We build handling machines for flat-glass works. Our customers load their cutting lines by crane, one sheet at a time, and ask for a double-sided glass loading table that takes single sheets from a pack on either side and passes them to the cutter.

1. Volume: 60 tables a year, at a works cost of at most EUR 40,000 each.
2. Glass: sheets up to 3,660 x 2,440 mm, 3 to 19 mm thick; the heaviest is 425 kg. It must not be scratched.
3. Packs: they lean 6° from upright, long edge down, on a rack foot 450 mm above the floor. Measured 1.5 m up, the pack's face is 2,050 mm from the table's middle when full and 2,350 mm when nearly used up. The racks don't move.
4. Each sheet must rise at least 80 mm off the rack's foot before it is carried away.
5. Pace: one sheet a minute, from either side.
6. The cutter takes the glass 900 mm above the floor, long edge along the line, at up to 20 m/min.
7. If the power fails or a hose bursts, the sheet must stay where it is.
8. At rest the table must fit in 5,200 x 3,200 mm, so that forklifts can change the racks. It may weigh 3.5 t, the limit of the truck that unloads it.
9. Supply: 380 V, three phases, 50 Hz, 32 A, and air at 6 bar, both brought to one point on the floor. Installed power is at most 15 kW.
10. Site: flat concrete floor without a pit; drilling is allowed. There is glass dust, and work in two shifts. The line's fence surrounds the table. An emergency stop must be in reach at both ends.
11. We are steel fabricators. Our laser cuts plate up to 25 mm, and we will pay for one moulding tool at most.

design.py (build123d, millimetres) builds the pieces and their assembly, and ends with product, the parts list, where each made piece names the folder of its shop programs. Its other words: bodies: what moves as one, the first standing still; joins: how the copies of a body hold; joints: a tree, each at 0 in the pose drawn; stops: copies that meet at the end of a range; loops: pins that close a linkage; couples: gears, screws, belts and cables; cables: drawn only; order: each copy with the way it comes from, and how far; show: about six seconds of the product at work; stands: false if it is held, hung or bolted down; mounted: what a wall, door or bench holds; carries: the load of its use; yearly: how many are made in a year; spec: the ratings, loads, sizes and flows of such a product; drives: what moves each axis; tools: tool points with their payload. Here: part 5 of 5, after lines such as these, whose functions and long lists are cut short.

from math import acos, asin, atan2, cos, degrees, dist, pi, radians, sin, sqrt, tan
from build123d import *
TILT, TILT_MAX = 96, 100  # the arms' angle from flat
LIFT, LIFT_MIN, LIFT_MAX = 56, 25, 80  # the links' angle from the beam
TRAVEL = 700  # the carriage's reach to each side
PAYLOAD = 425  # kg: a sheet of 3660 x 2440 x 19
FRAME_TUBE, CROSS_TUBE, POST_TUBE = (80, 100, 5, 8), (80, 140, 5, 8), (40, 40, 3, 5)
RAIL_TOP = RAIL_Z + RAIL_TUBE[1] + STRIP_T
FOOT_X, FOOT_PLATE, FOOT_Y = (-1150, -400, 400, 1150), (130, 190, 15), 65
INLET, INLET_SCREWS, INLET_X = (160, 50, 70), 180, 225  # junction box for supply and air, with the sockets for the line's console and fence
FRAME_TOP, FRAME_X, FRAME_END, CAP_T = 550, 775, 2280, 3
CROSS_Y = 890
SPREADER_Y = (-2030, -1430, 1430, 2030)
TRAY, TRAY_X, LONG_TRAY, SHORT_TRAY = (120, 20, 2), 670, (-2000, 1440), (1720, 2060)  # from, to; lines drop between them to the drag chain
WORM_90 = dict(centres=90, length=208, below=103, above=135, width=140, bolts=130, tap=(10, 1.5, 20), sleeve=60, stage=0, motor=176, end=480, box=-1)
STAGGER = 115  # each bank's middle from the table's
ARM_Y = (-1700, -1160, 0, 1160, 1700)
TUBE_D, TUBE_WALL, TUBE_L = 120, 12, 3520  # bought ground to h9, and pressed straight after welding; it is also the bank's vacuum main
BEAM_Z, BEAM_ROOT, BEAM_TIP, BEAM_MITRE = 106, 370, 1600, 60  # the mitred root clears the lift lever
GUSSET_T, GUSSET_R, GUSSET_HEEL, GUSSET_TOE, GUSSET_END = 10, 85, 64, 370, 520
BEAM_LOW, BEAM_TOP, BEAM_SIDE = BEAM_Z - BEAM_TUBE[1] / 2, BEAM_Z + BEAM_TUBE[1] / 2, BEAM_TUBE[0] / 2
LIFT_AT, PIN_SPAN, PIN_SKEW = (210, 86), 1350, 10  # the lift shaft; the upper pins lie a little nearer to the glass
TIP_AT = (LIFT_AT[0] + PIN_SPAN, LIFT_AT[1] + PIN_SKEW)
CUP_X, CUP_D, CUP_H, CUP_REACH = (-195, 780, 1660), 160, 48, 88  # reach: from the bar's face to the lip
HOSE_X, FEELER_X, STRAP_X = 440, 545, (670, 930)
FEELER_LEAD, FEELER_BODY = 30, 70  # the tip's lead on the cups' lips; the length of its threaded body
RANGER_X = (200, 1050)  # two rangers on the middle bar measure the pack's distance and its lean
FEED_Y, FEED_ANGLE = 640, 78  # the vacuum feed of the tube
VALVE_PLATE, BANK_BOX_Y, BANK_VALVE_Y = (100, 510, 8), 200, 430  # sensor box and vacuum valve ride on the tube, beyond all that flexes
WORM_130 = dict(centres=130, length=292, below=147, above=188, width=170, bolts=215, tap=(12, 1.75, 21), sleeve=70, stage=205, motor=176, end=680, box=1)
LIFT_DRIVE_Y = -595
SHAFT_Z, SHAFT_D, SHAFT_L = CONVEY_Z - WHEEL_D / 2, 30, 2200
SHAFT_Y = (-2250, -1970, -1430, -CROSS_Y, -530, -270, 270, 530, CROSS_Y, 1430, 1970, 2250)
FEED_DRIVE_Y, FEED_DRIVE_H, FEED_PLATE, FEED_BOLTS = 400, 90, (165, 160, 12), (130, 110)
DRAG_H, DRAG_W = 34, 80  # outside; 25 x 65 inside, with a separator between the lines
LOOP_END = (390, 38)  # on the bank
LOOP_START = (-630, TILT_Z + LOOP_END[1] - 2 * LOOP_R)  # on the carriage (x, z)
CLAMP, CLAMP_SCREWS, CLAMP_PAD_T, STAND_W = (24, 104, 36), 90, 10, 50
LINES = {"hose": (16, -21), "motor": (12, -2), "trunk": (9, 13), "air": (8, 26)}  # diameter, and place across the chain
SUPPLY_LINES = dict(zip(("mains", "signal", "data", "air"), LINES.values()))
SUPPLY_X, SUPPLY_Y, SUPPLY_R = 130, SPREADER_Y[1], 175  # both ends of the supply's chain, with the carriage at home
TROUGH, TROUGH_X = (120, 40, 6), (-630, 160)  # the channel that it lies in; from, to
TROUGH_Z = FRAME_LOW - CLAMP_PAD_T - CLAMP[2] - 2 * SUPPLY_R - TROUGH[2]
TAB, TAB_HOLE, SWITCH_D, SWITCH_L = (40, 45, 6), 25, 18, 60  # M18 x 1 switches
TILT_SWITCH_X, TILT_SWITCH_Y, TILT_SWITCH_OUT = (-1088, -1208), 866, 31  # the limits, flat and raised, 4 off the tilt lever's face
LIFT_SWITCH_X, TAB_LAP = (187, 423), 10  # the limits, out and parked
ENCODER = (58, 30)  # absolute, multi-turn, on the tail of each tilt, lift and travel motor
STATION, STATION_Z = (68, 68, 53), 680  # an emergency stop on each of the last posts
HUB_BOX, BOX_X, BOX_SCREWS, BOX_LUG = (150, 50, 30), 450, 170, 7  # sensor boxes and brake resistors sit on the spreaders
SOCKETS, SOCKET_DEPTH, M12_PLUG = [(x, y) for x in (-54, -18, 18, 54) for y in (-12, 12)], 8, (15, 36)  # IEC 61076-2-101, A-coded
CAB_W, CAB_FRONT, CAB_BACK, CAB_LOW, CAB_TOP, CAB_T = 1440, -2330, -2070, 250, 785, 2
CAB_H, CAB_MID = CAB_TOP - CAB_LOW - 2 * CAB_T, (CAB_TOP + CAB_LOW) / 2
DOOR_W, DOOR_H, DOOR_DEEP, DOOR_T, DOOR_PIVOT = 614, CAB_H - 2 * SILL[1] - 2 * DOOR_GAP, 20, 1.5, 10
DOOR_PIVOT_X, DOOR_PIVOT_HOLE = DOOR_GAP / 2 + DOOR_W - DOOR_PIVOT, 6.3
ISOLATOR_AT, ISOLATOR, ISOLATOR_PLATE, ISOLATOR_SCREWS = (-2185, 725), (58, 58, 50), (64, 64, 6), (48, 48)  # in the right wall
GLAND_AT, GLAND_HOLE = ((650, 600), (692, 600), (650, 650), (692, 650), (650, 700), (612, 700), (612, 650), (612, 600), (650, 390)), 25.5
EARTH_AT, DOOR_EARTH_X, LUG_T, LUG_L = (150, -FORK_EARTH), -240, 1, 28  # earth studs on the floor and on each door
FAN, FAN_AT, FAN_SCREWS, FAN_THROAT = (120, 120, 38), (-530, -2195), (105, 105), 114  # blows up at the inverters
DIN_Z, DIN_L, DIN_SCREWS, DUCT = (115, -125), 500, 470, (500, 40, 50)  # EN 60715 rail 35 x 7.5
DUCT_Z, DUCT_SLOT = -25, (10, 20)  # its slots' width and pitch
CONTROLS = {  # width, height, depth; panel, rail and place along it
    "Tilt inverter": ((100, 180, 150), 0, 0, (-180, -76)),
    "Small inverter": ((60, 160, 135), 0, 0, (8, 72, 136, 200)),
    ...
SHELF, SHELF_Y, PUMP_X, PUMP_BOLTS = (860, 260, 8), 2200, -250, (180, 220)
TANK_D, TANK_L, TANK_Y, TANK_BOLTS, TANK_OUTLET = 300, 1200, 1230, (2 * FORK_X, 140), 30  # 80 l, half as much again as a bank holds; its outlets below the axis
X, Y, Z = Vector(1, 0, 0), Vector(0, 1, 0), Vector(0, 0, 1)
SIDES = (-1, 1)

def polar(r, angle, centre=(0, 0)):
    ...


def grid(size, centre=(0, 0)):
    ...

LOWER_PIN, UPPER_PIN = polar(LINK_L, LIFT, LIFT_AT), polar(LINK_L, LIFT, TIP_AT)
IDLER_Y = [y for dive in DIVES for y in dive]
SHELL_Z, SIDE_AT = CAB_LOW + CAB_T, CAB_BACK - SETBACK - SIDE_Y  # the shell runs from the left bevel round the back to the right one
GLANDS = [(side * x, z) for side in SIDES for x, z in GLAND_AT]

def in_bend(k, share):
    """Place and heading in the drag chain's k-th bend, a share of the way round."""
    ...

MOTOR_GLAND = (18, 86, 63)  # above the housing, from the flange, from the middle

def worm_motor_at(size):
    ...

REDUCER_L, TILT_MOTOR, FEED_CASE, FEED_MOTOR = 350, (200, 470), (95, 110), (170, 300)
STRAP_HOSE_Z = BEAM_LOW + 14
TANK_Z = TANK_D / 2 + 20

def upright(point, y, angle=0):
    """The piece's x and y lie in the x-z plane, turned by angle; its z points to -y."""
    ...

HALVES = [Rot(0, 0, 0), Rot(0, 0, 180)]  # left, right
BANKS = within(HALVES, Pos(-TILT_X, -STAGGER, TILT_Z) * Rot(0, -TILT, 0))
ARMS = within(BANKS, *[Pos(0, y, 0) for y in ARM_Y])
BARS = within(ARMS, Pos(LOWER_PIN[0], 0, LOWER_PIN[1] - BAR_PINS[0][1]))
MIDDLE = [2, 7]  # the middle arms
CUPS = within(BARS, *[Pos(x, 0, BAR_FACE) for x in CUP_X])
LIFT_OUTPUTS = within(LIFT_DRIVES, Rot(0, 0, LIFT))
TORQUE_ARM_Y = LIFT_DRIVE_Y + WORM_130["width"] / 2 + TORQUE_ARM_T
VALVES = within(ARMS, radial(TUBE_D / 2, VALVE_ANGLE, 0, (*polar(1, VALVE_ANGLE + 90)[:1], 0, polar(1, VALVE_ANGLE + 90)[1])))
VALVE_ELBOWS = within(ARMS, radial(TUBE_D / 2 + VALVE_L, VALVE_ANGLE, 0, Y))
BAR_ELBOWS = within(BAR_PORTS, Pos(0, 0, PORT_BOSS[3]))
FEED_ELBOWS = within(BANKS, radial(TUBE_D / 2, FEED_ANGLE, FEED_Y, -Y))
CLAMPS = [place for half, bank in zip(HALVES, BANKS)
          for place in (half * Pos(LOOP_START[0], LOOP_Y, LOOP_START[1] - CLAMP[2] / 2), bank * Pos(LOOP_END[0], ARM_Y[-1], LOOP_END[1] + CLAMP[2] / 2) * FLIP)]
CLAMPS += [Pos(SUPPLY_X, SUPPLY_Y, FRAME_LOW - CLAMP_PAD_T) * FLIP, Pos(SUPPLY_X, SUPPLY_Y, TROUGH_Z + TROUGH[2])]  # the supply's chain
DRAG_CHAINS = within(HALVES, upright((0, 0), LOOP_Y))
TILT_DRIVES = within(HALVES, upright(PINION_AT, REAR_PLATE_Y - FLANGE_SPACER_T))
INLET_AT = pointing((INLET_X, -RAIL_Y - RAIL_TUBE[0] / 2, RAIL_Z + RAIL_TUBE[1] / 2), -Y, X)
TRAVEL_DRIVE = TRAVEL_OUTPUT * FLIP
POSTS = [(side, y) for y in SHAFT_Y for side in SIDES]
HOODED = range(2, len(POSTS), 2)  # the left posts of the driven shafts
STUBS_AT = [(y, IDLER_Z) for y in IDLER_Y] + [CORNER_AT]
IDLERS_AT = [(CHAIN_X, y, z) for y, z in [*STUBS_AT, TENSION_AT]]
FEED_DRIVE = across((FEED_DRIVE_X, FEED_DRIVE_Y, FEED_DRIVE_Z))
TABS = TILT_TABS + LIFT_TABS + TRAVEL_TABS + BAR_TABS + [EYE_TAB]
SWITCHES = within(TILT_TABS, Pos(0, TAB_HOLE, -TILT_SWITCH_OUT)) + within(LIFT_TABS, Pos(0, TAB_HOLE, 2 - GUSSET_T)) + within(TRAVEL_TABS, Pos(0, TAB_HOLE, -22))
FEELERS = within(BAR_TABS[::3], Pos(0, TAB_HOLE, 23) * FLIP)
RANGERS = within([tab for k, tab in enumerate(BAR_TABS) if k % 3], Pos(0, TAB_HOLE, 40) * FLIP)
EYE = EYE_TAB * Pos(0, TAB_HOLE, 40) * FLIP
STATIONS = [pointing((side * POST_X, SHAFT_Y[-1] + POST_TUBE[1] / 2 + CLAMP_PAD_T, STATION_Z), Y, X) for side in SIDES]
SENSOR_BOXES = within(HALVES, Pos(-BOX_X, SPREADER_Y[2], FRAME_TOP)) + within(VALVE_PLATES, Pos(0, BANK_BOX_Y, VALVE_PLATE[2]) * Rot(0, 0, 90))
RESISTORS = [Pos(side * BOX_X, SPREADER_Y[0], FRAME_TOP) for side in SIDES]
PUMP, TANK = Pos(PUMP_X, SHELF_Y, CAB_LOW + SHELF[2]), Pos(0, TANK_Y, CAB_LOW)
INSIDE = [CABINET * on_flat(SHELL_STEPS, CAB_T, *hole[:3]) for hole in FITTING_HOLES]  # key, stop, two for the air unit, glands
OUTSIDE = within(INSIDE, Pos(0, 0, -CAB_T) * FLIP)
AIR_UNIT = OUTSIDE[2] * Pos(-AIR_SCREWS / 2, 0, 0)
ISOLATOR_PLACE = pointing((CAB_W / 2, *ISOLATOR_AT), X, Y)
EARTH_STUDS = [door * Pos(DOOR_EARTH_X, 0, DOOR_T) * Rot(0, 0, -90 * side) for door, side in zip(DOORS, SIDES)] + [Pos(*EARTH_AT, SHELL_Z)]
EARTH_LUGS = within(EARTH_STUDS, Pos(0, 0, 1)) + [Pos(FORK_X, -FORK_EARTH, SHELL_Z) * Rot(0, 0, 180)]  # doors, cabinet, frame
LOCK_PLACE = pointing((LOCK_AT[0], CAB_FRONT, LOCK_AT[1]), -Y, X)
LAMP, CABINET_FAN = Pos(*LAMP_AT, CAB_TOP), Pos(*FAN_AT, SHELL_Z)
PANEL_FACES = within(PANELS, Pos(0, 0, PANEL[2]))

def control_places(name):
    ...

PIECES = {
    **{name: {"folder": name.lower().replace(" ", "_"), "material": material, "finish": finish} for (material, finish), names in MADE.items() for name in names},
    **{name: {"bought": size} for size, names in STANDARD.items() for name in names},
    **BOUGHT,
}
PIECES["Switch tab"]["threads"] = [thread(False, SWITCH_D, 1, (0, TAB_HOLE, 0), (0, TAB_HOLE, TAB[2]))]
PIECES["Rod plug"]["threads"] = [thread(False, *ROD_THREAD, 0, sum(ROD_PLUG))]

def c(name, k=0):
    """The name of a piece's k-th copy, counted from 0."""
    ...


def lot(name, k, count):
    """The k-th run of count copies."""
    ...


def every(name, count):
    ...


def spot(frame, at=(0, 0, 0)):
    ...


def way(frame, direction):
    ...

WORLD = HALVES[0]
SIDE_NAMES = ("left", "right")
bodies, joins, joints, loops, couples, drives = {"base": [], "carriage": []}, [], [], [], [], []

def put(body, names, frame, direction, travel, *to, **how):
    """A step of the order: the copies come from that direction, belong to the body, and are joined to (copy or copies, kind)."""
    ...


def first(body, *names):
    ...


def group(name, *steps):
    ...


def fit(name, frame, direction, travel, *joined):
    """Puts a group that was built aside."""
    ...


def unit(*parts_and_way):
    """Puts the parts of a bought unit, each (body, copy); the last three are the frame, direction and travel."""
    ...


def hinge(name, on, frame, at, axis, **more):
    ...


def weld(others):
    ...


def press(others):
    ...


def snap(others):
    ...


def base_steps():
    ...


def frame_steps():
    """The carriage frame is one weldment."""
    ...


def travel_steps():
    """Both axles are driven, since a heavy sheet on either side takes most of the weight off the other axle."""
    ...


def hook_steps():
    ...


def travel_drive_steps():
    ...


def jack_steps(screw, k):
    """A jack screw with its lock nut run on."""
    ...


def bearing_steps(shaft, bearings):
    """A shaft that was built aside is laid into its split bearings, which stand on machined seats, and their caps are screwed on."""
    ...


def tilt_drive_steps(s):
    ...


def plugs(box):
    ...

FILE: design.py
def bank_steps(s):
    half, bank, side = HALVES[s], BANKS[s], SIDE_NAMES[s]
    tilt, lift, tube, arms = f"{side} tilt", f"{side} lift", c("Tilt tube", s), range(5 * s, 5 * s + 5)
    hinge(tilt, "carriage", bank, (0, STAGGER, 0), -Y, range=[-TILT, TILT_MAX - TILT])
    hinge(lift, tilt, bank, (LIFT_AT[0], 0, LIFT_AT[1]), -Y, range=[LIFT_MIN - LIFT, LIFT_MAX - LIFT])
    # The tilt gearmotor works through chain, crank and rod. Its inverter trips at 5200 N m on the crank; the heaviest sheet asks 3600.
    # The torques are the bank's as it leaves flat, where its load is greatest and the rod gives 2.6 times the crank's.
    drives.append({"joint": tilt, "by": [c("Tilt gearmotor", s), c("Tilt output", s)], "rated": 9000, "peak": 13500, "speed": 13, "brake": True})
    # The lift gearmotor gives 10 N m x 300 at 52 %. Its inverter holds it under the worm wheel's rating.
    drives.append({"joint": lift, "by": [c("Lift gearmotor", s), c("Lift output", s)], "rated": 1550, "peak": 1750, "speed": 28, "brake": True})

    def arm(k, direction):
        """A beam is welded between its root plates, and then slid onto the tube."""
        beam = c("Beam", k)
        aside = group(f"arm {k}", first(tilt, beam), put(tilt, c("Long sleeve", 2 * k), bank, Y, 100, weld(beam)), put(tilt, c("Beam cap", k), bank, X, 20, weld(beam)),
                      *[put(tilt, name, bank, Y * j, 20, weld(beam)) for name, j in zip(lot("Root plate", k, 2), SIDES)])
        return [aside, fit(f"arm {k}", bank, Y * direction, TUBE_L / 2 - direction * ARM_Y[k % 5] + 60, *[[name, tube, "weld"] for name in lot("Root plate", k, 2)])]

    steps = [
        first(tilt, tube), *arm(arms[2], 1),
        put(tilt, c("Torque lug", s), bank, -Y, 1350, weld(tube)), put(tilt, c("Tube collar", 2 * s), bank, -Y, 1000, weld(tube)), *arm(arms[1], -1), *arm(arms[0], -1),
        *[put(tilt, name, bank, Y, 1000, weld(tube)) for name in (*lot("Tilt lever", s, 2), c("Tube collar", 2 * s + 1))], *arm(arms[3], 1), *arm(arms[4], 1),
        *[put(tilt, name, bank, Y * j, 50, weld(tube)) for name, j in zip(lot("Tube plug", s, 2), SIDES)],
        put(tilt, c("Clamp pad", 2 * s + 1), bank, -Z, 50, weld(c("Beam", arms[4]))),
        put(tilt, c("Valve plate", s), bank, Z, 100, weld([tube, c("Root plate", 2 * arms[2] + 1)])),
        put(tilt, lot("Switch tab", 2 + s, 2), bank, Y, 50, weld(c("Root plate", 2 * arms[2] + 1))),
        put(tilt, [c("Pin bush", 3 * k) for k in arms], bank, Y, 100, press([c("Long sleeve", 2 * k) for k in arms])),
        *[put(tilt, [c("Lift bush", 2 * k + j) for k in arms], bank, Y * SIDES[j], 30, press([c("Root plate", 2 * k + j) for k in arms])) for j in range(2)],
        put(tilt, lot("Ball valve", s, 5), VALVES[arms[0]], Z, 100),
        put(tilt, lot("Hose elbow", s, 5), VALVES[arms[0]], Z, 50),
        put(tilt, c("Feed elbow", s), FEED_ELBOWS[s], Z, 50),
        put(tilt, [c("Sensor box", 2 + s), c("Vacuum valve", s)], bank, Z, 100),
        put(tilt, lot("Box screw", 3 + s, 2) + lot("Box screw", 5 + s, 2), bank, Z, 120),
        put(tilt, plugs(2 + s), bank, Z, 60),
    ]
    for k in arms:
        steps += [group(f"lever {k}", first(lift, c("Lever hub", k)), *[put(lift, name, bank, Y * j, 20, weld(c("Lever hub", k))) for name, j in zip(lot("Lever cheek", k, 2), SIDES)]),
                  fit(f"lever {k}", bank, Z, 150)]
    steps += [
        group(f"{side} lift drive", unit((tilt, c("Lift gearmotor", s)), (lift, c("Lift output", s)), bank, Z, 10), put(tilt, c("Torque arm", s), bank, Y, 30),
              put(tilt, lot("Lift bolt", s, 8), bank, Y, 50), put(tilt, c("Arm bush", s), bank, Y, 50, press(c("Torque arm", s))), put(lift, c("Lift key", s), bank, -Y, 220)),
        fit(f"{side} lift drive", bank, [-Y * 20, Z * 450], 0),
        put(lift, c("Short lift shaft", s), bank, -Y, 1250),
        put(lift, c("Long lift shaft", s), bank, Y, 2450),
        put(lift, lot("Hub pin", s, 5), LIFT_OUTPUTS[s], Y, 130, press(lot("Lever hub", s, 5))),
        put(tilt, c("Arm washer", s), bank, Y, 30), put(tilt, c("Arm bolt", s), bank, Y, 110), put(tilt, c("Arm nut", s), bank, -Y, 40),
        put(tilt, lot("Proximity switch", 2 + s, 2), bank, Y, 50),
        put(tilt, lot("Sensor nut", 2 + s, 2), bank, Y, 70),
    ]
    for k in arms:
        bar, links, tube_k = f"{side} bar {k % 5 + 1}", f"{side} links {k % 5 + 1}", c("Cup bar", k)
        hinge(bar, lift, ARMS[k], (LOWER_PIN[0], 0, LOWER_PIN[1]), -Y)
        hinge(links, tilt, ARMS[k], (TIP_AT[0], 0, TIP_AT[1]), -Y)
        loops.append({"between": [links, bar], "at": spot(ARMS[k], (UPPER_PIN[0], 0, UPPER_PIN[1])), "axis": way(bank, Y)})
        sleeves, pins = [c("Long sleeve", 2 * k + 1), c("Short sleeve", k)], lot("Link pin", k, 2)
        tabs = range(11 + 3 * s, 14 + 3 * s) if k in MIDDLE else ()
        steps += [
            group(bar, first(bar, tube_k), put(bar, sleeves, bank, Y, 100, weld(tube_k)), put(bar, lot("Cup boss", k, 3), bank, Z, 30, weld(tube_k)),
                  put(bar, c("Port boss", k), bank, Y, 30, weld(tube_k)),
                  *[put(bar, name, bank, X * j, 30, weld(tube_k)) for name, j in zip(lot("Bar cap", k, 2), SIDES)],
                  *[put(bar, c("Switch tab", j), bank, -Y, 30, weld(tube_k)) for j in tabs],
                  put(bar, lot("Pin bush", k, 3)[1:], bank, Y, 100, press(sleeves)), put(bar, c("Hose elbow", 10 + k), bank, Y, 30),
                  put(bar, lot("Leveller", k, 3), bank, Z, 30), put(bar, lot("Suction cup", k, 3), bank, Z, 30),
                  *[put(bar, name, bank, Z, 150) for name in (c("Glass feeler", s), *lot("Glass ranger", s, 2)) if tabs],
                  *[put(bar, c("Sensor nut", j), bank, Z, 180) for j in tabs]),
            fit(bar, bank, Z, 100),
            put(lift, c("Lever pin", k), bank, -Y, 100, press(c("Lever cheek", 2 * k))),
            group(links, first(links, c("Link", 2 * k)), put(links, pins, bank, -Y, 120, press(c("Link", 2 * k)))),
            fit(links, bank, -Y, 120),
            put(links, c("Link", 2 * k + 1), bank, Y, 30),
            put(links, lot("Pin circlip", 5 + k, 2), bank, Y, 20, snap(pins)),
        ]
    steps += [put(lift, lot("Pin circlip", s, 5), bank, Y, 20, snap(lot("Lever pin", s, 5))), put(tilt, lot("Hose strap", s, 10), bank, X, 0, (lot("Beam", s, 5), "tie"), in_place="tied")]
    return [
        group(tilt, *steps),
        *bearing_steps(tilt, range(2 * s, 2 * s + 2)),
        put(tilt, lot("Rod spacer", s, 2), half, Z, 100),
        put(tilt, c("Rod pin", s), half, -Y, 130, press(c("Tilt lever", 2 * s))),
        put(tilt, c("Rod circlip", 2 + s), half, Y, 20, snap(c("Rod pin", s))),
        put("carriage", lot("Proximity switch", s, 2), half, Y, 60),
        put("carriage", lot("Sensor nut", s, 2), half, Y, 60),
        put("carriage", c("Line clamp", 2 * s), half, Z, 250),
        put(tilt, c("Line clamp", 2 * s + 1), bank, -Z, 60),
        put("carriage", lot("Pad screw", 2 * s, 2), half, Z, 250),
        put(tilt, lot("Pad screw", 2 * s + 1, 2), bank, -Z, 60),
    ]


DRIVEN = len(SHAFT_Y) // 2  # the shaft next to the conveyor's motor


def idler_steps():
    for k, at in enumerate(IDLERS_AT):
        hinge(f"idler {k + 1}", "carriage", WORLD, at, -X)
        couples.append({"follows": f"idler {k + 1}", "drive": "conveyor", "between": [c("Idler", k), c("Shaft sprocket", DRIVEN - 1)], "belt": c("Conveyor chain"), "crossed": k < len(IDLER_Y)})
        bodies[f"idler {k + 1}"] = [c("Idler", k)]
    return [
        put("carriage", c("Tension stub"), WORLD, -X, 50),
        put("carriage", c("Tension washer"), WORLD, -Z, 100),
        put("carriage", c("Tension bolt"), WORLD, [X * 35, -Z * 100], 0),
        *jack_steps(c("Tension screw"), 2),
        put(None, every("Idler", len(IDLERS_AT)), WORLD, [-X * 60, Z * 500], 0),
        put("carriage", every("Idler circlip", len(IDLERS_AT)), WORLD, [-X * 60, Z * 500], 0, snap(every("Idler stub", len(STUBS_AT)) + [c("Tension stub")])),
    ]


def conveyor_steps():
    steps = []
    for k, y in enumerate(SHAFT_Y):
        body, shaft, wheels = "conveyor" if k == DRIVEN else f"shaft {k + 1}", c("Driven shaft", k - 1) if k else c("Idle shaft"), lot("Conveyor wheel", k, 11)
        hinge(body, "carriage", WORLD, (0, y, SHAFT_Z), -X)
        if k not in (0, DRIVEN):
            couples.append({"follows": body, "drive": "conveyor", "between": [c("Shaft sprocket", k - 1), c("Shaft sprocket", DRIVEN - 1)], "belt": c("Conveyor chain")})
        sprocket_steps = [put(body, c("Shaft sprocket", k - 1), WORLD, -X, 300), put(body, c("Sprocket pin", k - 1), WORLD, Z, 80, press(c("Shaft sprocket", k - 1)))] if k else []
        steps += [
            group(body, first(body, shaft), put(body, wheels[2:6], WORLD, -X, 1150), put(body, wheels[6:9], WORLD, X, 950),
                  *[unit(("carriage", c("Shaft block", 2 * k + j)), (body, c("Shaft ring", 2 * k + j)), WORLD, X * SIDES[j], 350) for j in range(2)],
                  put(body, lot("Shaft grub screw", k, 2), WORLD, Z, 50), *sprocket_steps,
                  put(body, wheels[:2], WORLD, -X, 300), put(body, wheels[9:], WORLD, X, 300), put(body, lot("Wheel pin", k, 11), WORLD, Z, 80, press(shaft))),
            fit(body, WORLD, Z, 150),
        ]
    # 1.1 kW: 7.5 N m x 18, less losses, on sprockets of one size; 78 rpm is 24.5 m/min.
    drives.append({"joint": "conveyor", "by": [c("Conveyor gearmotor"), c("Conveyor output")], "rated": 120, "peak": 180, "speed": 468, "brake": False})
    hinge("conveyor motor", "carriage", FEED_DRIVE, (0, 0, -FEED_CASE[0]), -Z)
    couples.append({"follows": "conveyor motor", "drive": "conveyor", "between": [c("Motor sprocket"), c("Shaft sprocket", DRIVEN - 1)], "belt": c("Conveyor chain"), "crossed": True})
    return [
        unit(("carriage", c("Conveyor gearmotor")), ("conveyor motor", c("Conveyor output")), WORLD, [Z * 20, X * 150, Z * 400], 0),
        *[put("carriage", name, WORLD, [Z * 26, Y * 40 * SIDES[y > 0], X * 100, Z * 400], 0) for name, (_, y) in zip(every("Motor bolt", 4), grid(FEED_BOLTS))],
        put("conveyor motor", c("Motor sprocket"), WORLD, -X, 60),
        put("conveyor motor", c("Motor grub screw"), WORLD, Z, 100),
        *steps,
        put("carriage", every("Block bolt", 2 * len(POSTS)), WORLD, Z, 100),
        put("carriage", c("Conveyor chain"), WORLD, Z, 0, in_place="threaded"),
        put("carriage", every("Sprocket hood", len(HOODED)), WORLD, Z, 100),
        put("carriage", every("Hood screw", 2 * len(HOODED)), WORLD, Z, 100),
        put("carriage", c("Photo switch"), WORLD, Z, 80),
        put("carriage", c("Sensor nut", len(TABS) - 1), WORLD, Z, 80),
    ]


def earth_steps(body, k):
    return [put(body, c(name, k), EARTH_STUDS[k], Z, 20) for name in ("Earth lug", "Earth nut")]


def door_steps(k, name):
    body = name.lower()
    return [first(body, c(name)), put(body, c("Earth stud", k), WORLD, Y, 30, weld(c(name))), *earth_steps(body, k)]


def cabinet_steps():
    body, shell, floor, lid = "carriage", c("Cabinet shell"), c("Cabinet floor"), c("Cabinet lid")
    lamp = [c(name) for name in ("Lamp stand", "Green lamp", "Yellow lamp", "Red lamp")]
    hinge("left door", body, WORLD, (-DOOR_PIVOT_X, CAB_FRONT + DOOR_PIVOT, CAB_MID), -Z, range=[0, 119], holds_by=[c("Door magnet"), c("Left door")])
    hinge("right door", body, WORLD, (DOOR_PIVOT_X, CAB_FRONT + DOOR_PIVOT, CAB_MID), Z, range=[0, 119], after={"door lock": 90})
    # The lock turns a quarter between stops of its own
    hinge("door lock", "right door", LOCK_PLACE, (0, 0, 0), Z, holds_by=[c("Lock handle"), c("Lock plate")])
    steps = [
        first(body, floor), put(body, shell, WORLD, Z, 50, weld(floor)), put(body, every("Panel standoff", 8), WORLD, -Y, 300, weld(shell)),
        put(body, c("Earth stud", 2), WORLD, Z, 20, weld(floor)), *earth_steps(body, 2),
        put(body, c("Door sill", 0), WORLD, -Y, 50, weld(floor)), put(body, c("Mullion"), WORLD, Z, 50, weld(floor)),
        put(body, lid, WORLD, Z, 50, weld([shell, c("Mullion")])), put(body, c("Door sill", 1), WORLD, -Y, 50, weld(lid)),
        put(body, lamp, WORLD, Z, 50), put(body, every("Lamp screw", 2), WORLD, -Z, 30),
        put(body, c("Key switch"), OUTSIDE[0], Z, 60), put(body, c("Switch nut", 0), WORLD, [Vector(way(INSIDE[0], Z * 55)), X * 150, -Y * 300], 0),
        put(body, c("Emergency stop"), WORLD, X, 60), put(body, c("Switch nut", 1), WORLD, [-X * 250, -Y * 300], 0),
        put(body, every("Cable gland", len(GLANDS)), WORLD, Y, 30),
        *[put(body, lot("Gland nut", k, len(GLAND_AT)), WORLD, [-Y * 40, X * -side * 200, -Y * 300], 0) for k, side in enumerate(SIDES)],
        put(body, c("Isolator"), WORLD, [-X * 250, -Y * 300], 0), put(body, c("Isolator handle"), WORLD, X, 40), put(body, every("Isolator screw", 4), WORLD, X, 50),
        put(body, c("Door magnet"), WORLD, -Y, 40),
        put(body, c("Cabinet fan"), WORLD, [Z * 30, -Y * 300], 0), put(body, c("Fan filter"), WORLD, -Z, 30), put(body, every("Fan screw", 4), WORLD, -Z, 30),
    ]
    inside = [
        put(body, lot("Fork bolt", 1, 4), WORLD, [Z * 60, -Y * 300], 0),
        put(body, c("Earth lug", 3), WORLD, [Z * 30, -Y * 300], 0), put(body, c("Earth screw"), WORLD, [Z * 30, -Y * 300], 0),
        put(body, c("Air unit"), WORLD, -X, 150), put(body, lot("Cabinet screw", 1, 2), WORLD, [X * 250, -Y * 300], 0),
        put(body, every("Mounting panel", 2), WORLD, -Y, 300), put(body, every("Panel screw", 8), WORLD, -Y, 300),
        put(body, every("DIN rail", 4) + every("Wire duct", 2), WORLD, -Y, 300), put(body, every("Rail screw", 12), WORLD, -Y, 300),
        *[put(body, every(name, len(places)), WORLD, -Y, 300, snap(c("DIN rail", 2 * panel + rail))) for name, (_, panel, rail, places) in CONTROLS.items()],
        put(body, every("Door washer", 4), WORLD, -Y, 40),
        group("right door", *door_steps(1, "Right door"), unit(("right door", c("Lock plate")), ("door lock", c("Lock handle")), WORLD, -Y, 60),
              put("right door", every("Cabinet screw", 2), WORLD, Y, 40)),
        fit("right door", WORLD, -Y, 80),
        put("door lock", c("Lock tongue"), WORLD, [Y * 10, -X * 150, -Y * 100], 0), put("door lock", c("Tongue screw"), WORLD, [Y * 20, -X * 150, -Y * 100], 0),
        group("left door", *door_steps(0, "Left door")), fit("left door", WORLD, -Y, 50),
        *[put(body, lot("Door pin", j, 2), WORLD, Z * SIDES[j], 40, press(c("Door sill", j))) for j in range(2)],
    ]
    return [group("cabinet", *steps), fit("cabinet", WORLD, -Y, 350), *inside]


def vacuum_steps():
    return [
        put("carriage", c("Pump shelf"), WORLD, Y, 300), put("carriage", every("Fork bolt", 4), WORLD, Z, 100),
        put("carriage", c("Vacuum pump"), WORLD, Y, 300), put("carriage", every("Pump bolt", 4), WORLD, Z, 30),
        put("carriage", c("Vacuum tank"), WORLD, Z, 400), put("carriage", every("Tank bolt", 4), WORLD, -Z, 60),
        put("carriage", every("Sensor box", 2) + every("Brake resistor", 2), WORLD, Z, 50),
        put("carriage", [name for k in (1, 2, 7, 8) for name in lot("Box screw", k, 2)], WORLD, Z, 120),
        put("carriage", c("Line clamp", 4), WORLD, -Z, 50), put("carriage", lot("Pad screw", 4, 2), WORLD, -Z, 60),
        put("carriage", plugs(0) + plugs(1), WORLD, Z, 60),
        *[put("carriage", [c("Stop station", k), c("Station button", k)], WORLD, Y, 60) for k in range(2)], put("carriage", every("Station screw", 4), WORLD, Y, 100),
    ]


joints.append({"name": "approach", "type": "slide", "on": "base", "moves": "carriage", "at": [0, 0, RAIL_TOP], "axis": [1, 0, 0], "range": [-TRAVEL, TRAVEL]})
# 1.1 kW: 7.5 N m x 40 at 75 % on wheels of 160; 35 rpm is 17.6 m/min. The rangers slow it to 3 m/min for the last 100 before the pack.
drives.append({"joint": "approach", "by": [c("Travel gearmotor"), c("Travel output")], "rated": 2800, "peak": 4200, "speed": 293, "brake": True})
ORDER = [
    group("base", *base_steps()), {"put": ["@base"]},
    group("carriage", *frame_steps(), *travel_steps()), fit("carriage", WORLD, Z, 100), *hook_steps(), *travel_drive_steps(), *idler_steps(),
    *tilt_drive_steps(0), *tilt_drive_steps(1), *bank_steps(0), *bank_steps(1), *vacuum_steps(), *cabinet_steps(), *conveyor_steps(),
]


BEND = 4  # a cable's bend radius, in diameters
LANES = (652, 668, 684, 700, 716, 636, 620)  # in a tray
OVER, UNDER_ARMS, DROP_Y = FRAME_TOP + 32, FRAME_TOP + 44, -1950  # heights that clear a tray's wall and the folded arms; where the cables leave the glands
UNDER_LOOP, SUPPLY_RISE = LOOP_START[1] - 50, 130  # the supply's lines pass under the right bank's drag chain at this height, and rise again over this length
TUBE_RUN, LEAD_V = (90, 160), 176  # on a bank: where the drag chain's lines run along the tilt tube, and the height of the sensors' leads
LEAD_LOW, LEAD_AHEAD = BEAM_LOW - 6, 20  # the middle bar's leads dip from the beam in a slack loop, and rise nearly parallel to the links, so that no pose pulls them


def run(d, body, frame, *corners):
    """A run that is fixed to one body: straight from corner to corner, with the corners rounded."""
    points = [Vector(spot(frame, at)) for at in corners]
    ways = [(b - a).normalized() for a, b in zip(points, points[1:])]
    through = [(points[0], ways[0])]
    for at, before, after in zip(points[1:], ways, ways[1:]):
        setback = BEND * d * tan(radians(before.get_angle(after) / 2))
        through += [(at - before * setback, before), (at + after * setback, after)]
    through.append((points[-1], ways[-1]))
    kept = [step for step, last in zip(through, [None] + through) if not last or (step[0] - last[0]).length > 0.5]
    return [[body, [round(v, 1) for v in at], [round(v, 3) for v in along]] for at, along in kept]


def cable(d, *legs, finish="black rubber"):
    """legs: (body, frame, corners ...), or a list of points; the cable hangs free from one leg to the next."""
    return {"d": d, "finish": finish, "through": [step for leg in legs for step in (leg if isinstance(leg, list) else run(d, *leg))]}


def terminal(name, x=0, deep=20):
    """The terminal of a control unit that lies x along its panel, on the side toward the duct."""
    (_, h, _), panel, rail, _ = CONTROLS[name]
    return Vector(spot(PANEL_FACES[panel], (x, DIN_Z[rail] + SIDES[rail] * h / 2, deep)))


def in_duct(at):
    return Vector(at.X, at.Y, CAB_MID + DUCT_Z)


def wire(a, b, d=5):
    return cable(d, ("carriage", WORLD, a, in_duct(a), in_duct(b), b), finish="grey plastic")


def from_gland(side, k, name, at, lane=None, d=0):
    """From a control unit through the k-th gland on that side, and down into a lane of the tray."""
    (_, _, deep), panel, rail, _ = CONTROLS[name]
    x, z, front = side * GLAND_AT[k][0], GLAND_AT[k][1], CAB_BACK - 140 - 8 * k
    end = Vector(spot(PANEL_FACES[panel], (at, DIN_Z[rail], deep))) if rail else terminal(name, at, 0.55 * deep)
    out = Vector(end.X, front, end.Z) if rail else in_duct(end) - Z * 15
    inside = [end, out, (x, front, out.Z), (x, front, z)]
    return inside if lane is None else inside + [(x, DROP_Y - 40, z), (side * LANES[lane], DROP_Y + 70, FRAME_TOP + TRAY[2] + d / 2 + 0.5)]


def along(points, y):
    """Carries a run on along its lane."""
    return points + [(points[-1][0], y, points[-1][2])]


def in_the_loop(s, across_y):
    """The way through a bank's drag chain; its spare links and first bend stay with the carriage, its second bend goes with the bank."""
    points = [("carriage", (LOOP_START[0] + CLAMP[0] / 2, LOOP_START[1]), 0)]
    points += [(body, *in_bend(k, j / 4)) for k, body in enumerate(("carriage", f"{SIDE_NAMES[s]} tilt")) for j in range(5)]
    return [[body, spot(DRAG_CHAINS[s], (*at, -across_y)), way(DRAG_CHAINS[s], (*polar(1, angle), 0))] for body, at, angle in points]


def in_the_trough(across_y):
    """The way through the supply's drag chain; each of its runs is half the carriage's reach long."""
    end, y = SUPPLY_X - CLAMP[0] / 2, SUPPLY_Y + across_y
    centre = (end - TRAVEL / 2 - 15, TROUGH_Z + TROUGH[2] + CLAMP[2] / 2 + SUPPLY_R)
    points = [("carriage", (end, centre[1] + SUPPLY_R), 180), *[("carriage", polar(SUPPLY_R, a, centre), a + 90) for a in range(90, 271, 45)], ("base", (end, centre[1] - SUPPLY_R), 0)]
    return [[body, spot(upright(at, y)), way(upright(at, y, angle), X)] for body, at, angle in points]


def drag_chain(through):
    return [cable(DRAG_H, through(k * (DRAG_W - DRAG_H) / 2), finish="black plastic") for k in (-1, 0, 1)]


def over_the_loop(s, line, arriving, *onward):
    """A line that comes along the carriage, turns into a bank's drag chain, passes it, and goes on along the tilt tube."""
    (d, off), tilt, dip = LINES[line], f"{SIDE_NAMES[s]} tilt", (LOOP_END[0] - 45, LOOP_END[1])
    entry = [spot(CLAMPS[2 * s], (x, off, CLAMP[2] / 2)) for x in (-88, CLAMP[0] / 2)]
    y, lane, (u, v) = ARM_Y[-1] + off, TUBE_RUN[0] - off, polar(180 + off, 215, dip)
    return cable(d, ("carriage", WORLD, *arriving, *entry), in_the_loop(s, off)[1:-1],
                 (tilt, BANKS[s], (LOOP_END[0] + CLAMP[0] / 2, y, dip[1]), (dip[0], y, dip[1]), (u, y, v), (u, ARM_Y[-1] - 160, v), (lane, ARM_Y[-1] - 320, TUBE_RUN[1]),
                  *[(lane if a is None else a, b, h) for a, b, h in onward]))


def socket(box, k, up=30):
    """The way down into the plug in the k-th socket of a sensor box."""
    return [spot(SENSOR_BOXES[box], (*SOCKETS[k], HUB_BOX[2] + M12_PLUG[1] + z)) for z in (up, -10)]


def lead_to_box(box, k, *corners):
    """A sensor's lead on the carriage; it passes under the folded arms, and rises to its socket."""
    (x, _, top), end = socket(box, k)[0], -SIDES[box]
    return cable(5, ("carriage", WORLD, *corners, (x, end * 1340, OVER), (x, end * 1370, top), *socket(box, k)))


def from_bank_box(s, k, *corners):
    """A sensor's lead on a bank, from its socket; None is the socket's own place."""
    start = [spot(BANKS[s].inverse(), at) for at in socket(2 + s, k, LEAD_V - TUBE_D / 2 - VALVE_PLATE[2] - HUB_BOX[2] - M12_PLUG[1])[::-1]]
    return f"{SIDE_NAMES[s]} tilt", BANKS[s], *start, *[[own if at is None else at for at, own in zip(corner, start[1])] for corner in corners]

def bank_lines(s):
    side, bank, tilt, v = SIDES[s], BANKS[s], f"{SIDE_NAMES[s]} tilt", TUBE_RUN[1]
    drop, beside_drive, motor_v = (LONG_TRAY[1] + 60, 30 - SHORT_TRAY[0])[s], TORQUE_ARM_Y + 17, LIFT_AT[1] + WORM_130["centres"]
    box_u, box_y = LIFT_AT[0] + worm_motor_at(WORM_130) + MOTOR_GLAND[1], LIFT_DRIVE_Y - WORM_130["motor"] / 2 - MOTOR_GLAND[0]
    encoder_u, valve_v = LIFT_AT[0] + WORM_130["end"] + ENCODER[1] / 2, TUBE_D / 2 + VALVE_PLATE[2]
    outlet, feed = [spot(TANK, (side * (TANK_L / 2 + x), 0, TANK_Z - TANK_OUTLET)) for x in (10, 90)], spot(bank.inverse() * FEED_ELBOWS[s], (36, 0, 24))
    air = Vector(spot(AIR_UNIT, (-24, -15, 24 + 16 * s)))
    air_way = [[(-LANES[3], DROP_Y - 40, 690), (-LANES[3], DROP_Y + 70, FRAME_TOP + 6.5), (-LANES[3], drop, FRAME_TOP + 6.5)],
               [(-670, DROP_Y - 50, 730), (-570, DROP_Y + 40, 640), (-570, DROP_Y + 40, LOOP_START[1]), (690, DROP_Y + 40, LOOP_START[1])]][s]
    lines = [
        *drag_chain(lambda off: in_the_loop(s, off)),
        over_the_loop(s, "motor", along(from_gland(side, 3, "Small inverter", CONTROLS["Small inverter"][3][s], 4, 12), drop),
                      (None, beside_drive, v), (400, beside_drive, v), (440, LIFT_DRIVE_Y, 100), (box_u, box_y, 100), (box_u, box_y, motor_v - 45)),
        over_the_loop(s, "trunk", along(from_gland(side, 6, "Terminals", 100 * side, 5, 9), drop),
                      (None, BANK_BOX_Y, v), (None, BANK_BOX_Y, valve_v + 15), (HUB_BOX[1] / 2, BANK_BOX_Y, valve_v + 15)),
        over_the_loop(s, "hose", outlet, (None, FEED_Y, v), (None, BANK_VALVE_Y + 110, valve_v + 25), (None, BANK_VALVE_Y, valve_v + 25), (30, BANK_VALVE_Y, valve_v + 25)),
        over_the_loop(s, "air", [air, air + Y * 110, *air_way],
                      (None, FEED_Y, v), (None, BANK_VALVE_Y + 130, valve_v + 47), (None, BANK_VALVE_Y + 45, valve_v + 47), (30, BANK_VALVE_Y + 45, valve_v + 47)),
        cable(16, (tilt, bank, (feed[0], BANK_VALVE_Y + 70, feed[2]), feed)),
        cable(5, from_bank_box(s, 4, (60, None, None), (60, beside_drive, None), (400, beside_drive, None), (440, LIFT_DRIVE_Y + 30, 100), (encoder_u, LIFT_DRIVE_Y, 100),
                               (encoder_u, LIFT_DRIVE_Y, motor_v - ENCODER[0] / 2))),
        cable(5, from_bank_box(s, 6, (None, BANK_VALVE_Y - 130, None), (None, BANK_VALVE_Y - 100, valve_v + 80), (None, BANK_VALVE_Y - 64, valve_v + 80))),
        cable(5, from_bank_box(s, 7, (None, BANK_VALVE_Y + 55, None), (None, BANK_VALVE_Y + 55, valve_v + 85))),
    ]
    for k, at in enumerate(LIFT_SWITCH_X):
        top = BEAM_TOP - TAB_LAP + TAB_HOLE
        lines.append(cable(5, from_bank_box(s, 2 * k, (130, None, None), (at, None, top), (at, BEAM_SIDE + 2 + SWITCH_L, top))))
    for k, (x, sensor, length) in enumerate(zip((FEELER_X, *RANGER_X), (FEELERS[s], *RANGERS[2 * s:2 * s + 2]), (FEELER_BODY + 8, SWITCH_L, SWITCH_L))):
        bar, y, high = BARS[MIDDLE[s]], -BEAM_SIDE - GUSSET_T - 4, BEAM_Z + 6 * (k - 1)
        end = Vector(spot(bar.inverse() * sensor, (0, 0, length)))
        loop = Vector(FEELER_X + 25 * SIDES[x > FEELER_X], end.Y, end.Z - 22)
        on_the_bar = [loop - Z * 22, loop, end - Z * 22, end] if k else [end - Z * 8, end]
        belly = [[tilt, spot(bank, (LIFT_AT[0] + on_the_bar[0].X + LEAD_AHEAD, y, LEAD_LOW)), way(bank, X)]]
        lines.append(cable(5, from_bank_box(s, 1 + 2 * k, (30 + 6 * k, 100, None), (30 + 6 * k, y - 16, None), (LIFT_AT[0] + 50, y - 16, high + 24), (GUSSET_END + 40, y, high), (STRAP_X[0], y, high)),
                           belly, (f"{SIDE_NAMES[s]} bar 3", bar, *on_the_bar)))
    for k in range(5):
        arm, (a, y, h) = ARMS[5 * s + k], spot(ARMS[5 * s + k].inverse() * VALVE_ELBOWS[5 * s + k], (24, 0, 18))
        beside, close = BEAM_SIDE + GUSSET_T + 13, BEAM_SIDE + 6
        lines.append(cable(10, (tilt, arm, (a, y, h), (a, beside + 3, h), (LIFT_AT[0], beside, h), (GUSSET_END - 100, beside, STRAP_HOSE_Z), (GUSSET_END + 10, beside, STRAP_HOSE_Z),
                                (GUSSET_END + 90, close, STRAP_HOSE_Z), (STRAP_X[0] + 15, close, STRAP_HOSE_Z)),
                           (f"{SIDE_NAMES[s]} bar {k + 1}", BAR_ELBOWS[5 * s + k], (34, 0, 18), (24, 0, 18))))
    return lines


def side_lines(s):
    """What each side has on the carriage: its tilt drive, a sensor box and a stop station."""
    side, half, lines = SIDES[s], HALVES[s], []
    for k, x in enumerate(TILT_SWITCH_X):
        y, z = TILT_SWITCH_Y + SWITCH_L - TILT_SWITCH_OUT, FRAME_TOP + TAB_HOLE
        lines.append(lead_to_box(s, 2 * k, *[spot(half, at) for at in ((x, y, z), (x, y + 55 + 8 * k, z), (-LANES[k], y + 55 + 8 * k, OVER), (-LANES[k], 1200, OVER))]))
    tail = Vector(spot(TILT_DRIVES[s], (0, ENCODER[0] / 2, REDUCER_L + TILT_MOTOR[1] + ENCODER[1] / 2)))
    lines.append(lead_to_box(1 - s, 4, tail, (tail.X, tail.Y, OVER), (-side * LANES[6], tail.Y, OVER), (-side * LANES[6], side * 1200, OVER)))
    box = spot(SENSOR_BOXES[s], (-HUB_BOX[0] / 2, 0, 20))
    trunk = along(from_gland(side, 2, "Terminals", 160 * side, 1, 9), box[1] - 110)
    lines.append(cable(9, ("carriage", WORLD, *trunk, (trunk[-1][0], box[1] - 55, OVER), (trunk[-1][0], box[1], OVER), box)))
    top = spot(TILT_DRIVES[s], (TILT_MOTOR[0] / 2 + MOTOR_GLAND[0], 45, REDUCER_L + MOTOR_GLAND[1]))
    motor = along(from_gland(-side, 0, "Tilt inverter", CONTROLS["Tilt inverter"][3][1 - s], 0, 14), top[1] - 260)
    lines.append(cable(14, ("carriage", WORLD, *motor, (motor[-1][0], top[1] - 160, UNDER_ARMS), (top[0], top[1], UNDER_ARMS), top)))
    lead, to_gland = Vector(spot(RESISTORS[s], (side * 50, HUB_BOX[1] / 2, 15))), from_gland(side, 5, "Tilt inverter", CONTROLS["Tilt inverter"][3][s] + 25)
    lines.append(cable(9, ("carriage", WORLD, *to_gland, (to_gland[-1][0], DROP_Y + 20, to_gland[-1][2]), (lead.X, DROP_Y + 20, lead.Z), lead)))
    stop, station = along(from_gland(side, 7, "Terminals", 50 * side, 6, 9), SHORT_TRAY[1] + 40), spot(STATIONS[s], (-side * STATION[0] / 2, 0, 14))
    lines.append(cable(9, ("carriage", WORLD, *stop, (side * LANES[2], station[1], STATION_Z), station)))
    return lines


def supply_lines():
    """From the cabinet, under the frame and through the drag chain to the box on the base."""
    high, air, (x, z), under = spot(CLAMPS[4], (0, 0, CLAMP[2] / 2))[2], Vector(spot(AIR_UNIT, (-24, -35, 32))), GLAND_AT[8], Vector(spot(ISOLATOR_PLACE, (0, -ISOLATOR[1] / 2, -44)))
    signal = from_gland(-1, 8, "Terminals", 0)
    starts = {
        "mains": [under, (under.X, under.Y, 560), (x, under.Y, z), (x, DROP_Y - 20, z), (x - 50, DROP_Y + 60, high)],
        "signal": [*signal[:2], signal[-1], (-x, DROP_Y - 20, z), (0, DROP_Y - 20, high)],
        "data": [*from_gland(-1, 4, "PLC", -80), (-x, DROP_Y - 30, GLAND_AT[4][1]), (-540, DROP_Y, high), (0, DROP_Y, high)],
        "air": [air, air + Y * 110, (-680, DROP_Y - 50, 625), (-590, DROP_Y + 20, 625), (-550, DROP_Y + 20, high), (0, DROP_Y + 20, high)],
    }
    lines = []
    for name, (d, off) in SUPPLY_LINES.items():
        turn = INLET_X + 20 - 1.5 * off  # where it levels out for the chain, and where it leaves it for the box
        moving, fixed = [Vector(spot(clamp, (side * CLAMP[0] / 2, off, CLAMP[2] / 2))) for clamp, side in zip(CLAMPS[4:], (1, -1))]
        dip = [(turn + SUPPLY_RISE, y, UNDER_LOOP) for y in (SUPPLY_Y - 270, moving.Y)]
        lines.append(cable(d, ("carriage", WORLD, *starts[name], *dip, (turn, moving.Y, high), moving), in_the_trough(off)[1:-1],
                           ("base", WORLD, fixed, (turn, fixed.Y, fixed.Z), spot(INLET_AT, (turn - INLET_X, 0, INLET[2])))))
    return drag_chain(in_the_trough) + lines


def carriage_lines():
    small, body = CONTROLS["Small inverter"][3], "carriage"
    feed_box = spot(FEED_DRIVE, (-45, FEED_MOTOR[0] / 2 + MOTOR_GLAND[0], FEED_CASE[1] + MOTOR_GLAND[1]))
    travel_box = spot(TRAVEL_DRIVE, (worm_motor_at(WORM_90) + MOTOR_GLAND[1], WORM_90["centres"] + 45, -WORM_90["motor"] / 2 - MOTOR_GLAND[0]))
    tail = Vector(spot(TRAVEL_DRIVE, (WORM_90["end"] + ENCODER[1] / 2, WORM_90["centres"] + ENCODER[0] / 2, 0)))
    pump_box = spot(PUMP, (-105 - MOTOR_GLAND[1], -45, 200 + MOTOR_GLAND[0]))
    feed = along(from_gland(-1, 1, "Small inverter", small[2], 2, 12), feed_box[1] - 110)
    travel = along(from_gland(1, 1, "Small inverter", small[3], 2, 12), travel_box[1] - 230)
    pump = along(from_gland(1, 4, "Pump starter", -20, 3, 12), 1640)
    inlet, eye, low = Vector(spot(TANK, (0, TANK_D / 2 + 10, TANK_Z))), Vector(spot(EYE, (0, 0, SWITCH_L))), FRAME_TOP + TRAY[2] + 3
    lines = [
        cable(12, (body, WORLD, *feed, (feed[-1][0], feed[-1][1], feed_box[2]), (feed_box[0], feed[-1][1], feed_box[2]), feed_box)),
        cable(12, (body, WORLD, *travel, (travel[-1][0], travel_box[1] - 160, UNDER_ARMS), (travel[-1][0], travel_box[1], UNDER_ARMS), (*travel_box[:2], UNDER_ARMS), travel_box)),
        cable(12, (body, WORLD, *pump, (pump[-1][0], 1720, UNDER_ARMS), (pump[-1][0], 1900, UNDER_ARMS), (pump_box[0] - 140, 1900, UNDER_ARMS), (pump_box[0] - 140, pump_box[1] - 70, UNDER_ARMS),
                   (pump_box[0] - 140, pump_box[1] - 70, pump_box[2]), (pump_box[0], pump_box[1] - 70, pump_box[2]), pump_box)),
        cable(25, (body, WORLD, spot(PUMP, (95, 0, 290)), spot(PUMP, (155, 0, 290)), (inlet.X, SHELF_Y, inlet.Z), inlet)),
        lead_to_box(1, 6, tail, (tail.X, tail.Y, OVER)),
        cable(5, (body, WORLD, *socket(0, 7)[::-1], (eye.X - 300, SPREADER_Y[2] + 60, UNDER_ARMS), (-LANES[0], SPREADER_Y[2] + 60, low + 10), (-LANES[0], SHORT_TRAY[0], low),
                  (-LANES[0], SHORT_TRAY[1] - 120, low), (-LANES[0], SHORT_TRAY[1] - 40, OVER), (eye.X, eye.Y, OVER), eye)),
    ]
    for (box, k), switch in zip(((1, 5), (0, 6), (0, 5)), SWITCHES[8:]):
        top = Vector(spot(switch, (0, 0, SWITCH_L)))
        x, y, under = top.X - 26 * SIDES[top.X > 0], SIDES[top.Y > 0] * (CROSS_Y + 70), FRAME_TOP - CROSS_TUBE[1] - 25
        lines.append(lead_to_box(box, k, top, top + Z * 12, (x, top.Y, top.Z + 50), (x, top.Y, under), (x, y, under), (x, y, OVER)))
    return lines


def earth_wires():
    """From each door, the cabinet and the frame to the earth terminals."""
    wires, low = [], SHELL_Z + 23
    for k, lug in enumerate(EARTH_LUGS):
        start, on = [Vector(spot(lug, (LUG_L + x, 0, 3))) for x in (0, 20)]
        end = terminal("Terminals", (-180, 180, -100, 0)[k], 20) - Z * CONTROLS["Terminals"][0][1]
        home = [(end.X, end.Y, low), end]
        if k < 2:
            y = CAB_FRONT + 52
            legs = [(f"{SIDE_NAMES[k]} door", WORLD, start, on), ("carriage", WORLD, (on.X, y, low + 60), (on.X, y, low), (end.X, y, low), *home)]
        else:
            legs = [("carriage", WORLD, start, (end.X, start.Y, start.Z), *home)]
        wires.append(cable(4, *legs, finish="green plastic"))
    return wires


def cabinet_wires():
    links = [("Main breaker", -180, "Contactor", -140), ("Contactor", -120, "Contactor", -80), ("Main breaker", -200, "Pump starter", -40),
             ("Main breaker", -220, "Control breaker", 140), ("Control breaker", 140, "Power supply", 180), *[("Contactor", -60, "Branch breaker", x) for x in (80, 140, 200)],
             ("Branch breaker", 100, "Tilt inverter", -160), ("Branch breaker", 160, "Tilt inverter", -120), *[("Branch breaker", 220, "Small inverter", x) for x in (20, 60, 120, 220)],
             ("Power supply", 200, "PLC", -180), ("Power supply", 200, "Safety relay", 40), ("Power supply", 200, "Terminals", -180),
             # the safety relay: stop loop, both contactors, the brakes' only feed, and its signal to the PLC
             ("Safety relay", 48, "Terminals", 100), ("Safety relay", 34, "Contactor", -130), ("Safety relay", 40, "Contactor", -100),
             ("Safety relay", 46, "Brake relays", 120), ("Safety relay", 32, "PLC", -20),
             # each brake's pair joins its motor's cable at the inverter
             ("Brake relays", 30, "Tilt inverter", -200), ("Brake relays", 40, "Tilt inverter", -70),
             ("Brake relays", 50, "Small inverter", -10), ("Brake relays", 90, "Small inverter", 50), ("Brake relays", 70, "Small inverter", 210),
             # RS-485, from inverter to inverter
             ("PLC", -160, "Small inverter", 180), ("Small inverter", 190, "Small inverter", 150), ("Small inverter", 130, "Small inverter", 90),
             ("Small inverter", 70, "Small inverter", 30), ("Small inverter", 0, "Tilt inverter", -50), ("Tilt inverter", -100, "Tilt inverter", -140),
             ("PLC", -140, "Brake relays", 100), ("PLC", -120, "Pump starter", 0), ("PLC", -40, "Terminals", 0)]
    wires = [wire(terminal(a, x, deep), terminal(b, to, deep)) for k, (a, x, b, to) in enumerate(links) for deep in [10 + 5 * (k % 4)]]
    lead, supply = Vector(spot(CABINET_FAN, (FAN[0] / 2, 0, 25))), terminal("Power supply", 185, 32) - Z * CONTROLS["Power supply"][0][1]
    wires.append(cable(5, ("carriage", WORLD, lead, (supply.X, lead.Y, lead.Z), (supply.X, supply.Y, lead.Z), supply), finish="grey plastic"))
    out, breaker = Vector(spot(ISOLATOR_PLACE, (0, 10, -CAB_T - ISOLATOR[2]))), Vector(spot(control_places("Main breaker")[0], (0, -10, CONTROLS["Main breaker"][0][2])))
    front, over = CAB_FRONT + 65, CAB_TOP - 30
    wires.append(cable(12, ("carriage", WORLD, out, out - X * 70, (out.X - 170, front, out.Z), (breaker.X, front, out.Z), (breaker.X, front, breaker.Z), breaker), finish="grey plastic"))
    for start, out, name, x in ((spot(OUTSIDE[0], (0, 0, -46)), way(INSIDE[0], Z * 24), "PLC", -160), (spot(OUTSIDE[1], (0, 0, -46)), -X * 24, "Safety relay", 40), (spot(LAMP, (0, 0, 20)), -Z * 50, "PLC", -40)):
        a, end = Vector(start) + Vector(out), terminal(name, x, 45) + Z * CONTROLS[name][0][1]
        rise = [Vector(a.X + 50 * SIDES[end.X > a.X], a.Y, over)] if a.Z < over else []
        wires.append(cable(5, ("carriage", WORLD, start, a, *rise, (end.X, end.Y, over), end), finish="grey plastic"))
    return wires


# Supply rails
#   380 V, 3 phases, neutral and earth, 32 A, behind the works' fuses and RCD: the supply ends at the box on the base; a 5 x 6 mm2 cable runs through the
#     drag chain to the lockable isolator, and on to the main breaker.
#     Two contactors in series, which the safety relay drops, feed three breakers of 16 A: one for each tilt inverter (9 A, cable 14), and one for
#     the four inverters of the lift, travel and conveyor motors (4 A each, cable 12). The tilt inverters lower the glass into their brake resistors.
#     The pump (2.7 A) has its starter ahead of the contactors, so that a stop doesn't drop the glass.
#     Doors, cabinet and frame have an earth wire each; the banks are earthed by their motors' cables and their trunks, the base in its box.
#   24 V, 10 A from the power supply, behind a breaker of 4 A: PLC, safety relay, signal tower, key switch, fan, vacuum valves, encoders and switches.
#     Each of the five spring brakes (1.5 A) has a channel of the brake relays and a pair of cores in its motor's cable. The brake relays are fed only
#     through the safety relay, so that every brake falls in at a stop.
#     The stop loop has two channels: the cabinet's button, the two stations, and through the signal cable (12) and the base's sockets the console's button
#     and the switch of the fence, which guards arms, cranks and chains. The reset comes by the same cable.
#     The console, with start, jog and the choice of rack, stands outside the fence in a cabinet of its own; its data cable (9) ends at the base's socket.
#     The PLC speaks to the six inverters on RS-485, and reads five encoders and four rangers at 4-20 mA. Each sensor box has a trunk (9) to the terminals.
#     A bank's box: two lift limits, lift encoder, feeler, two rangers, the valve's on and off coils, and its blow-off coil with its vacuum switch.
#     The carriage's boxes: two tilt limits and a tilt encoder each; the near one home and the travel encoder.
#     Lowering is cut when the lever covers the flat limit; raising is cut when its sector leaves the raised limit, or that lead breaks.
#   Air, 6 bar: from the box on the base through the filter to the valves' blow-off.
CABLES = [*bank_lines(0), *bank_lines(1), *side_lines(0), *side_lines(1), *supply_lines(), *carriage_lines(), *cabinet_wires(), *earth_wires()]

FLAT, PICK, CARRY, PARK = -TILT, 78 - LIFT, 54 - LIFT, 26 - LIFT
product = {
    "name": "Double-sided glass loading table",
    "yearly": 60,
    "pieces": PIECES,
    "bodies": {name: list(dict.fromkeys(names)) for name, names in bodies.items()},
    "joins": joins,
    "joints": joints,
    "stops": [{"joint": "approach", "at": TRAVEL, "between": [c("Hook", 1), c("Buffer", 1)]},
              {"joint": "approach", "at": -TRAVEL, "between": [c("Hook", 0), c("Buffer", 0)]},
              *[stop for name in ("Left door", "Right door") for stop in ({"joint": name.lower(), "at": 0, "between": [c(name), c("Mullion")]},
                                                                          {"joint": name.lower(), "at": 119, "between": [c(name), c("Cabinet shell")]})]],
    "loops": loops,
    "couples": couples,
    "drives": drives,
    "tools": [{"on": c("Suction cup", 3 * k + 1), "at": spot(CUPS[3 * k + 1], (0, 0, CUP_REACH)), "payload_kg": PAYLOAD} for k in MIDDLE],
    "carries": [{"on": lot("Suction cup", 0, 15), "newtons": round(9.81 * PAYLOAD)}],
    "stands": False,  # the base is bolted down
    "mounted": every("Foot plate", 2 * len(FOOT_X)),
    "cables": CABLES,
    "order": ORDER,
    "show": [
        {"move": {"right lift": PARK, "right tilt": FLAT}, "seconds": 1.4},
        {"move": {"approach": -600, "left lift": PICK}, "seconds": 1},
        {"move": {"left lift": CARRY}, "seconds": 0.5},
        {"move": {"approach": 0, "left tilt": FLAT}, "seconds": 1.8},
        {"move": {"left lift": PARK, "left tilt": FLAT}, "seconds": 0.5},
        {"move": {"conveyor": 720}, "seconds": 1.2, "steady": True},
    ],
    "spec": {
        "grams": 2700000,
        "volts": 380,
        "watts": 12500,
        "flows": [{"of": "air", "bar": -0.85, "in": spot(CUPS[1], (0, 0, CUP_REACH - 20)), "out": spot(BAR_ELBOWS[0], (20, 0, 18)), "bore": 5}],  # one of thirty like ways from a cup to its bar's hose
        "loads": [{"joint": "left tilt", "newton_metres": 7450}, {"joint": "left lift", "newton_metres": 1230}, {"joint": "conveyor", "newton_metres": 120}],
    },
}
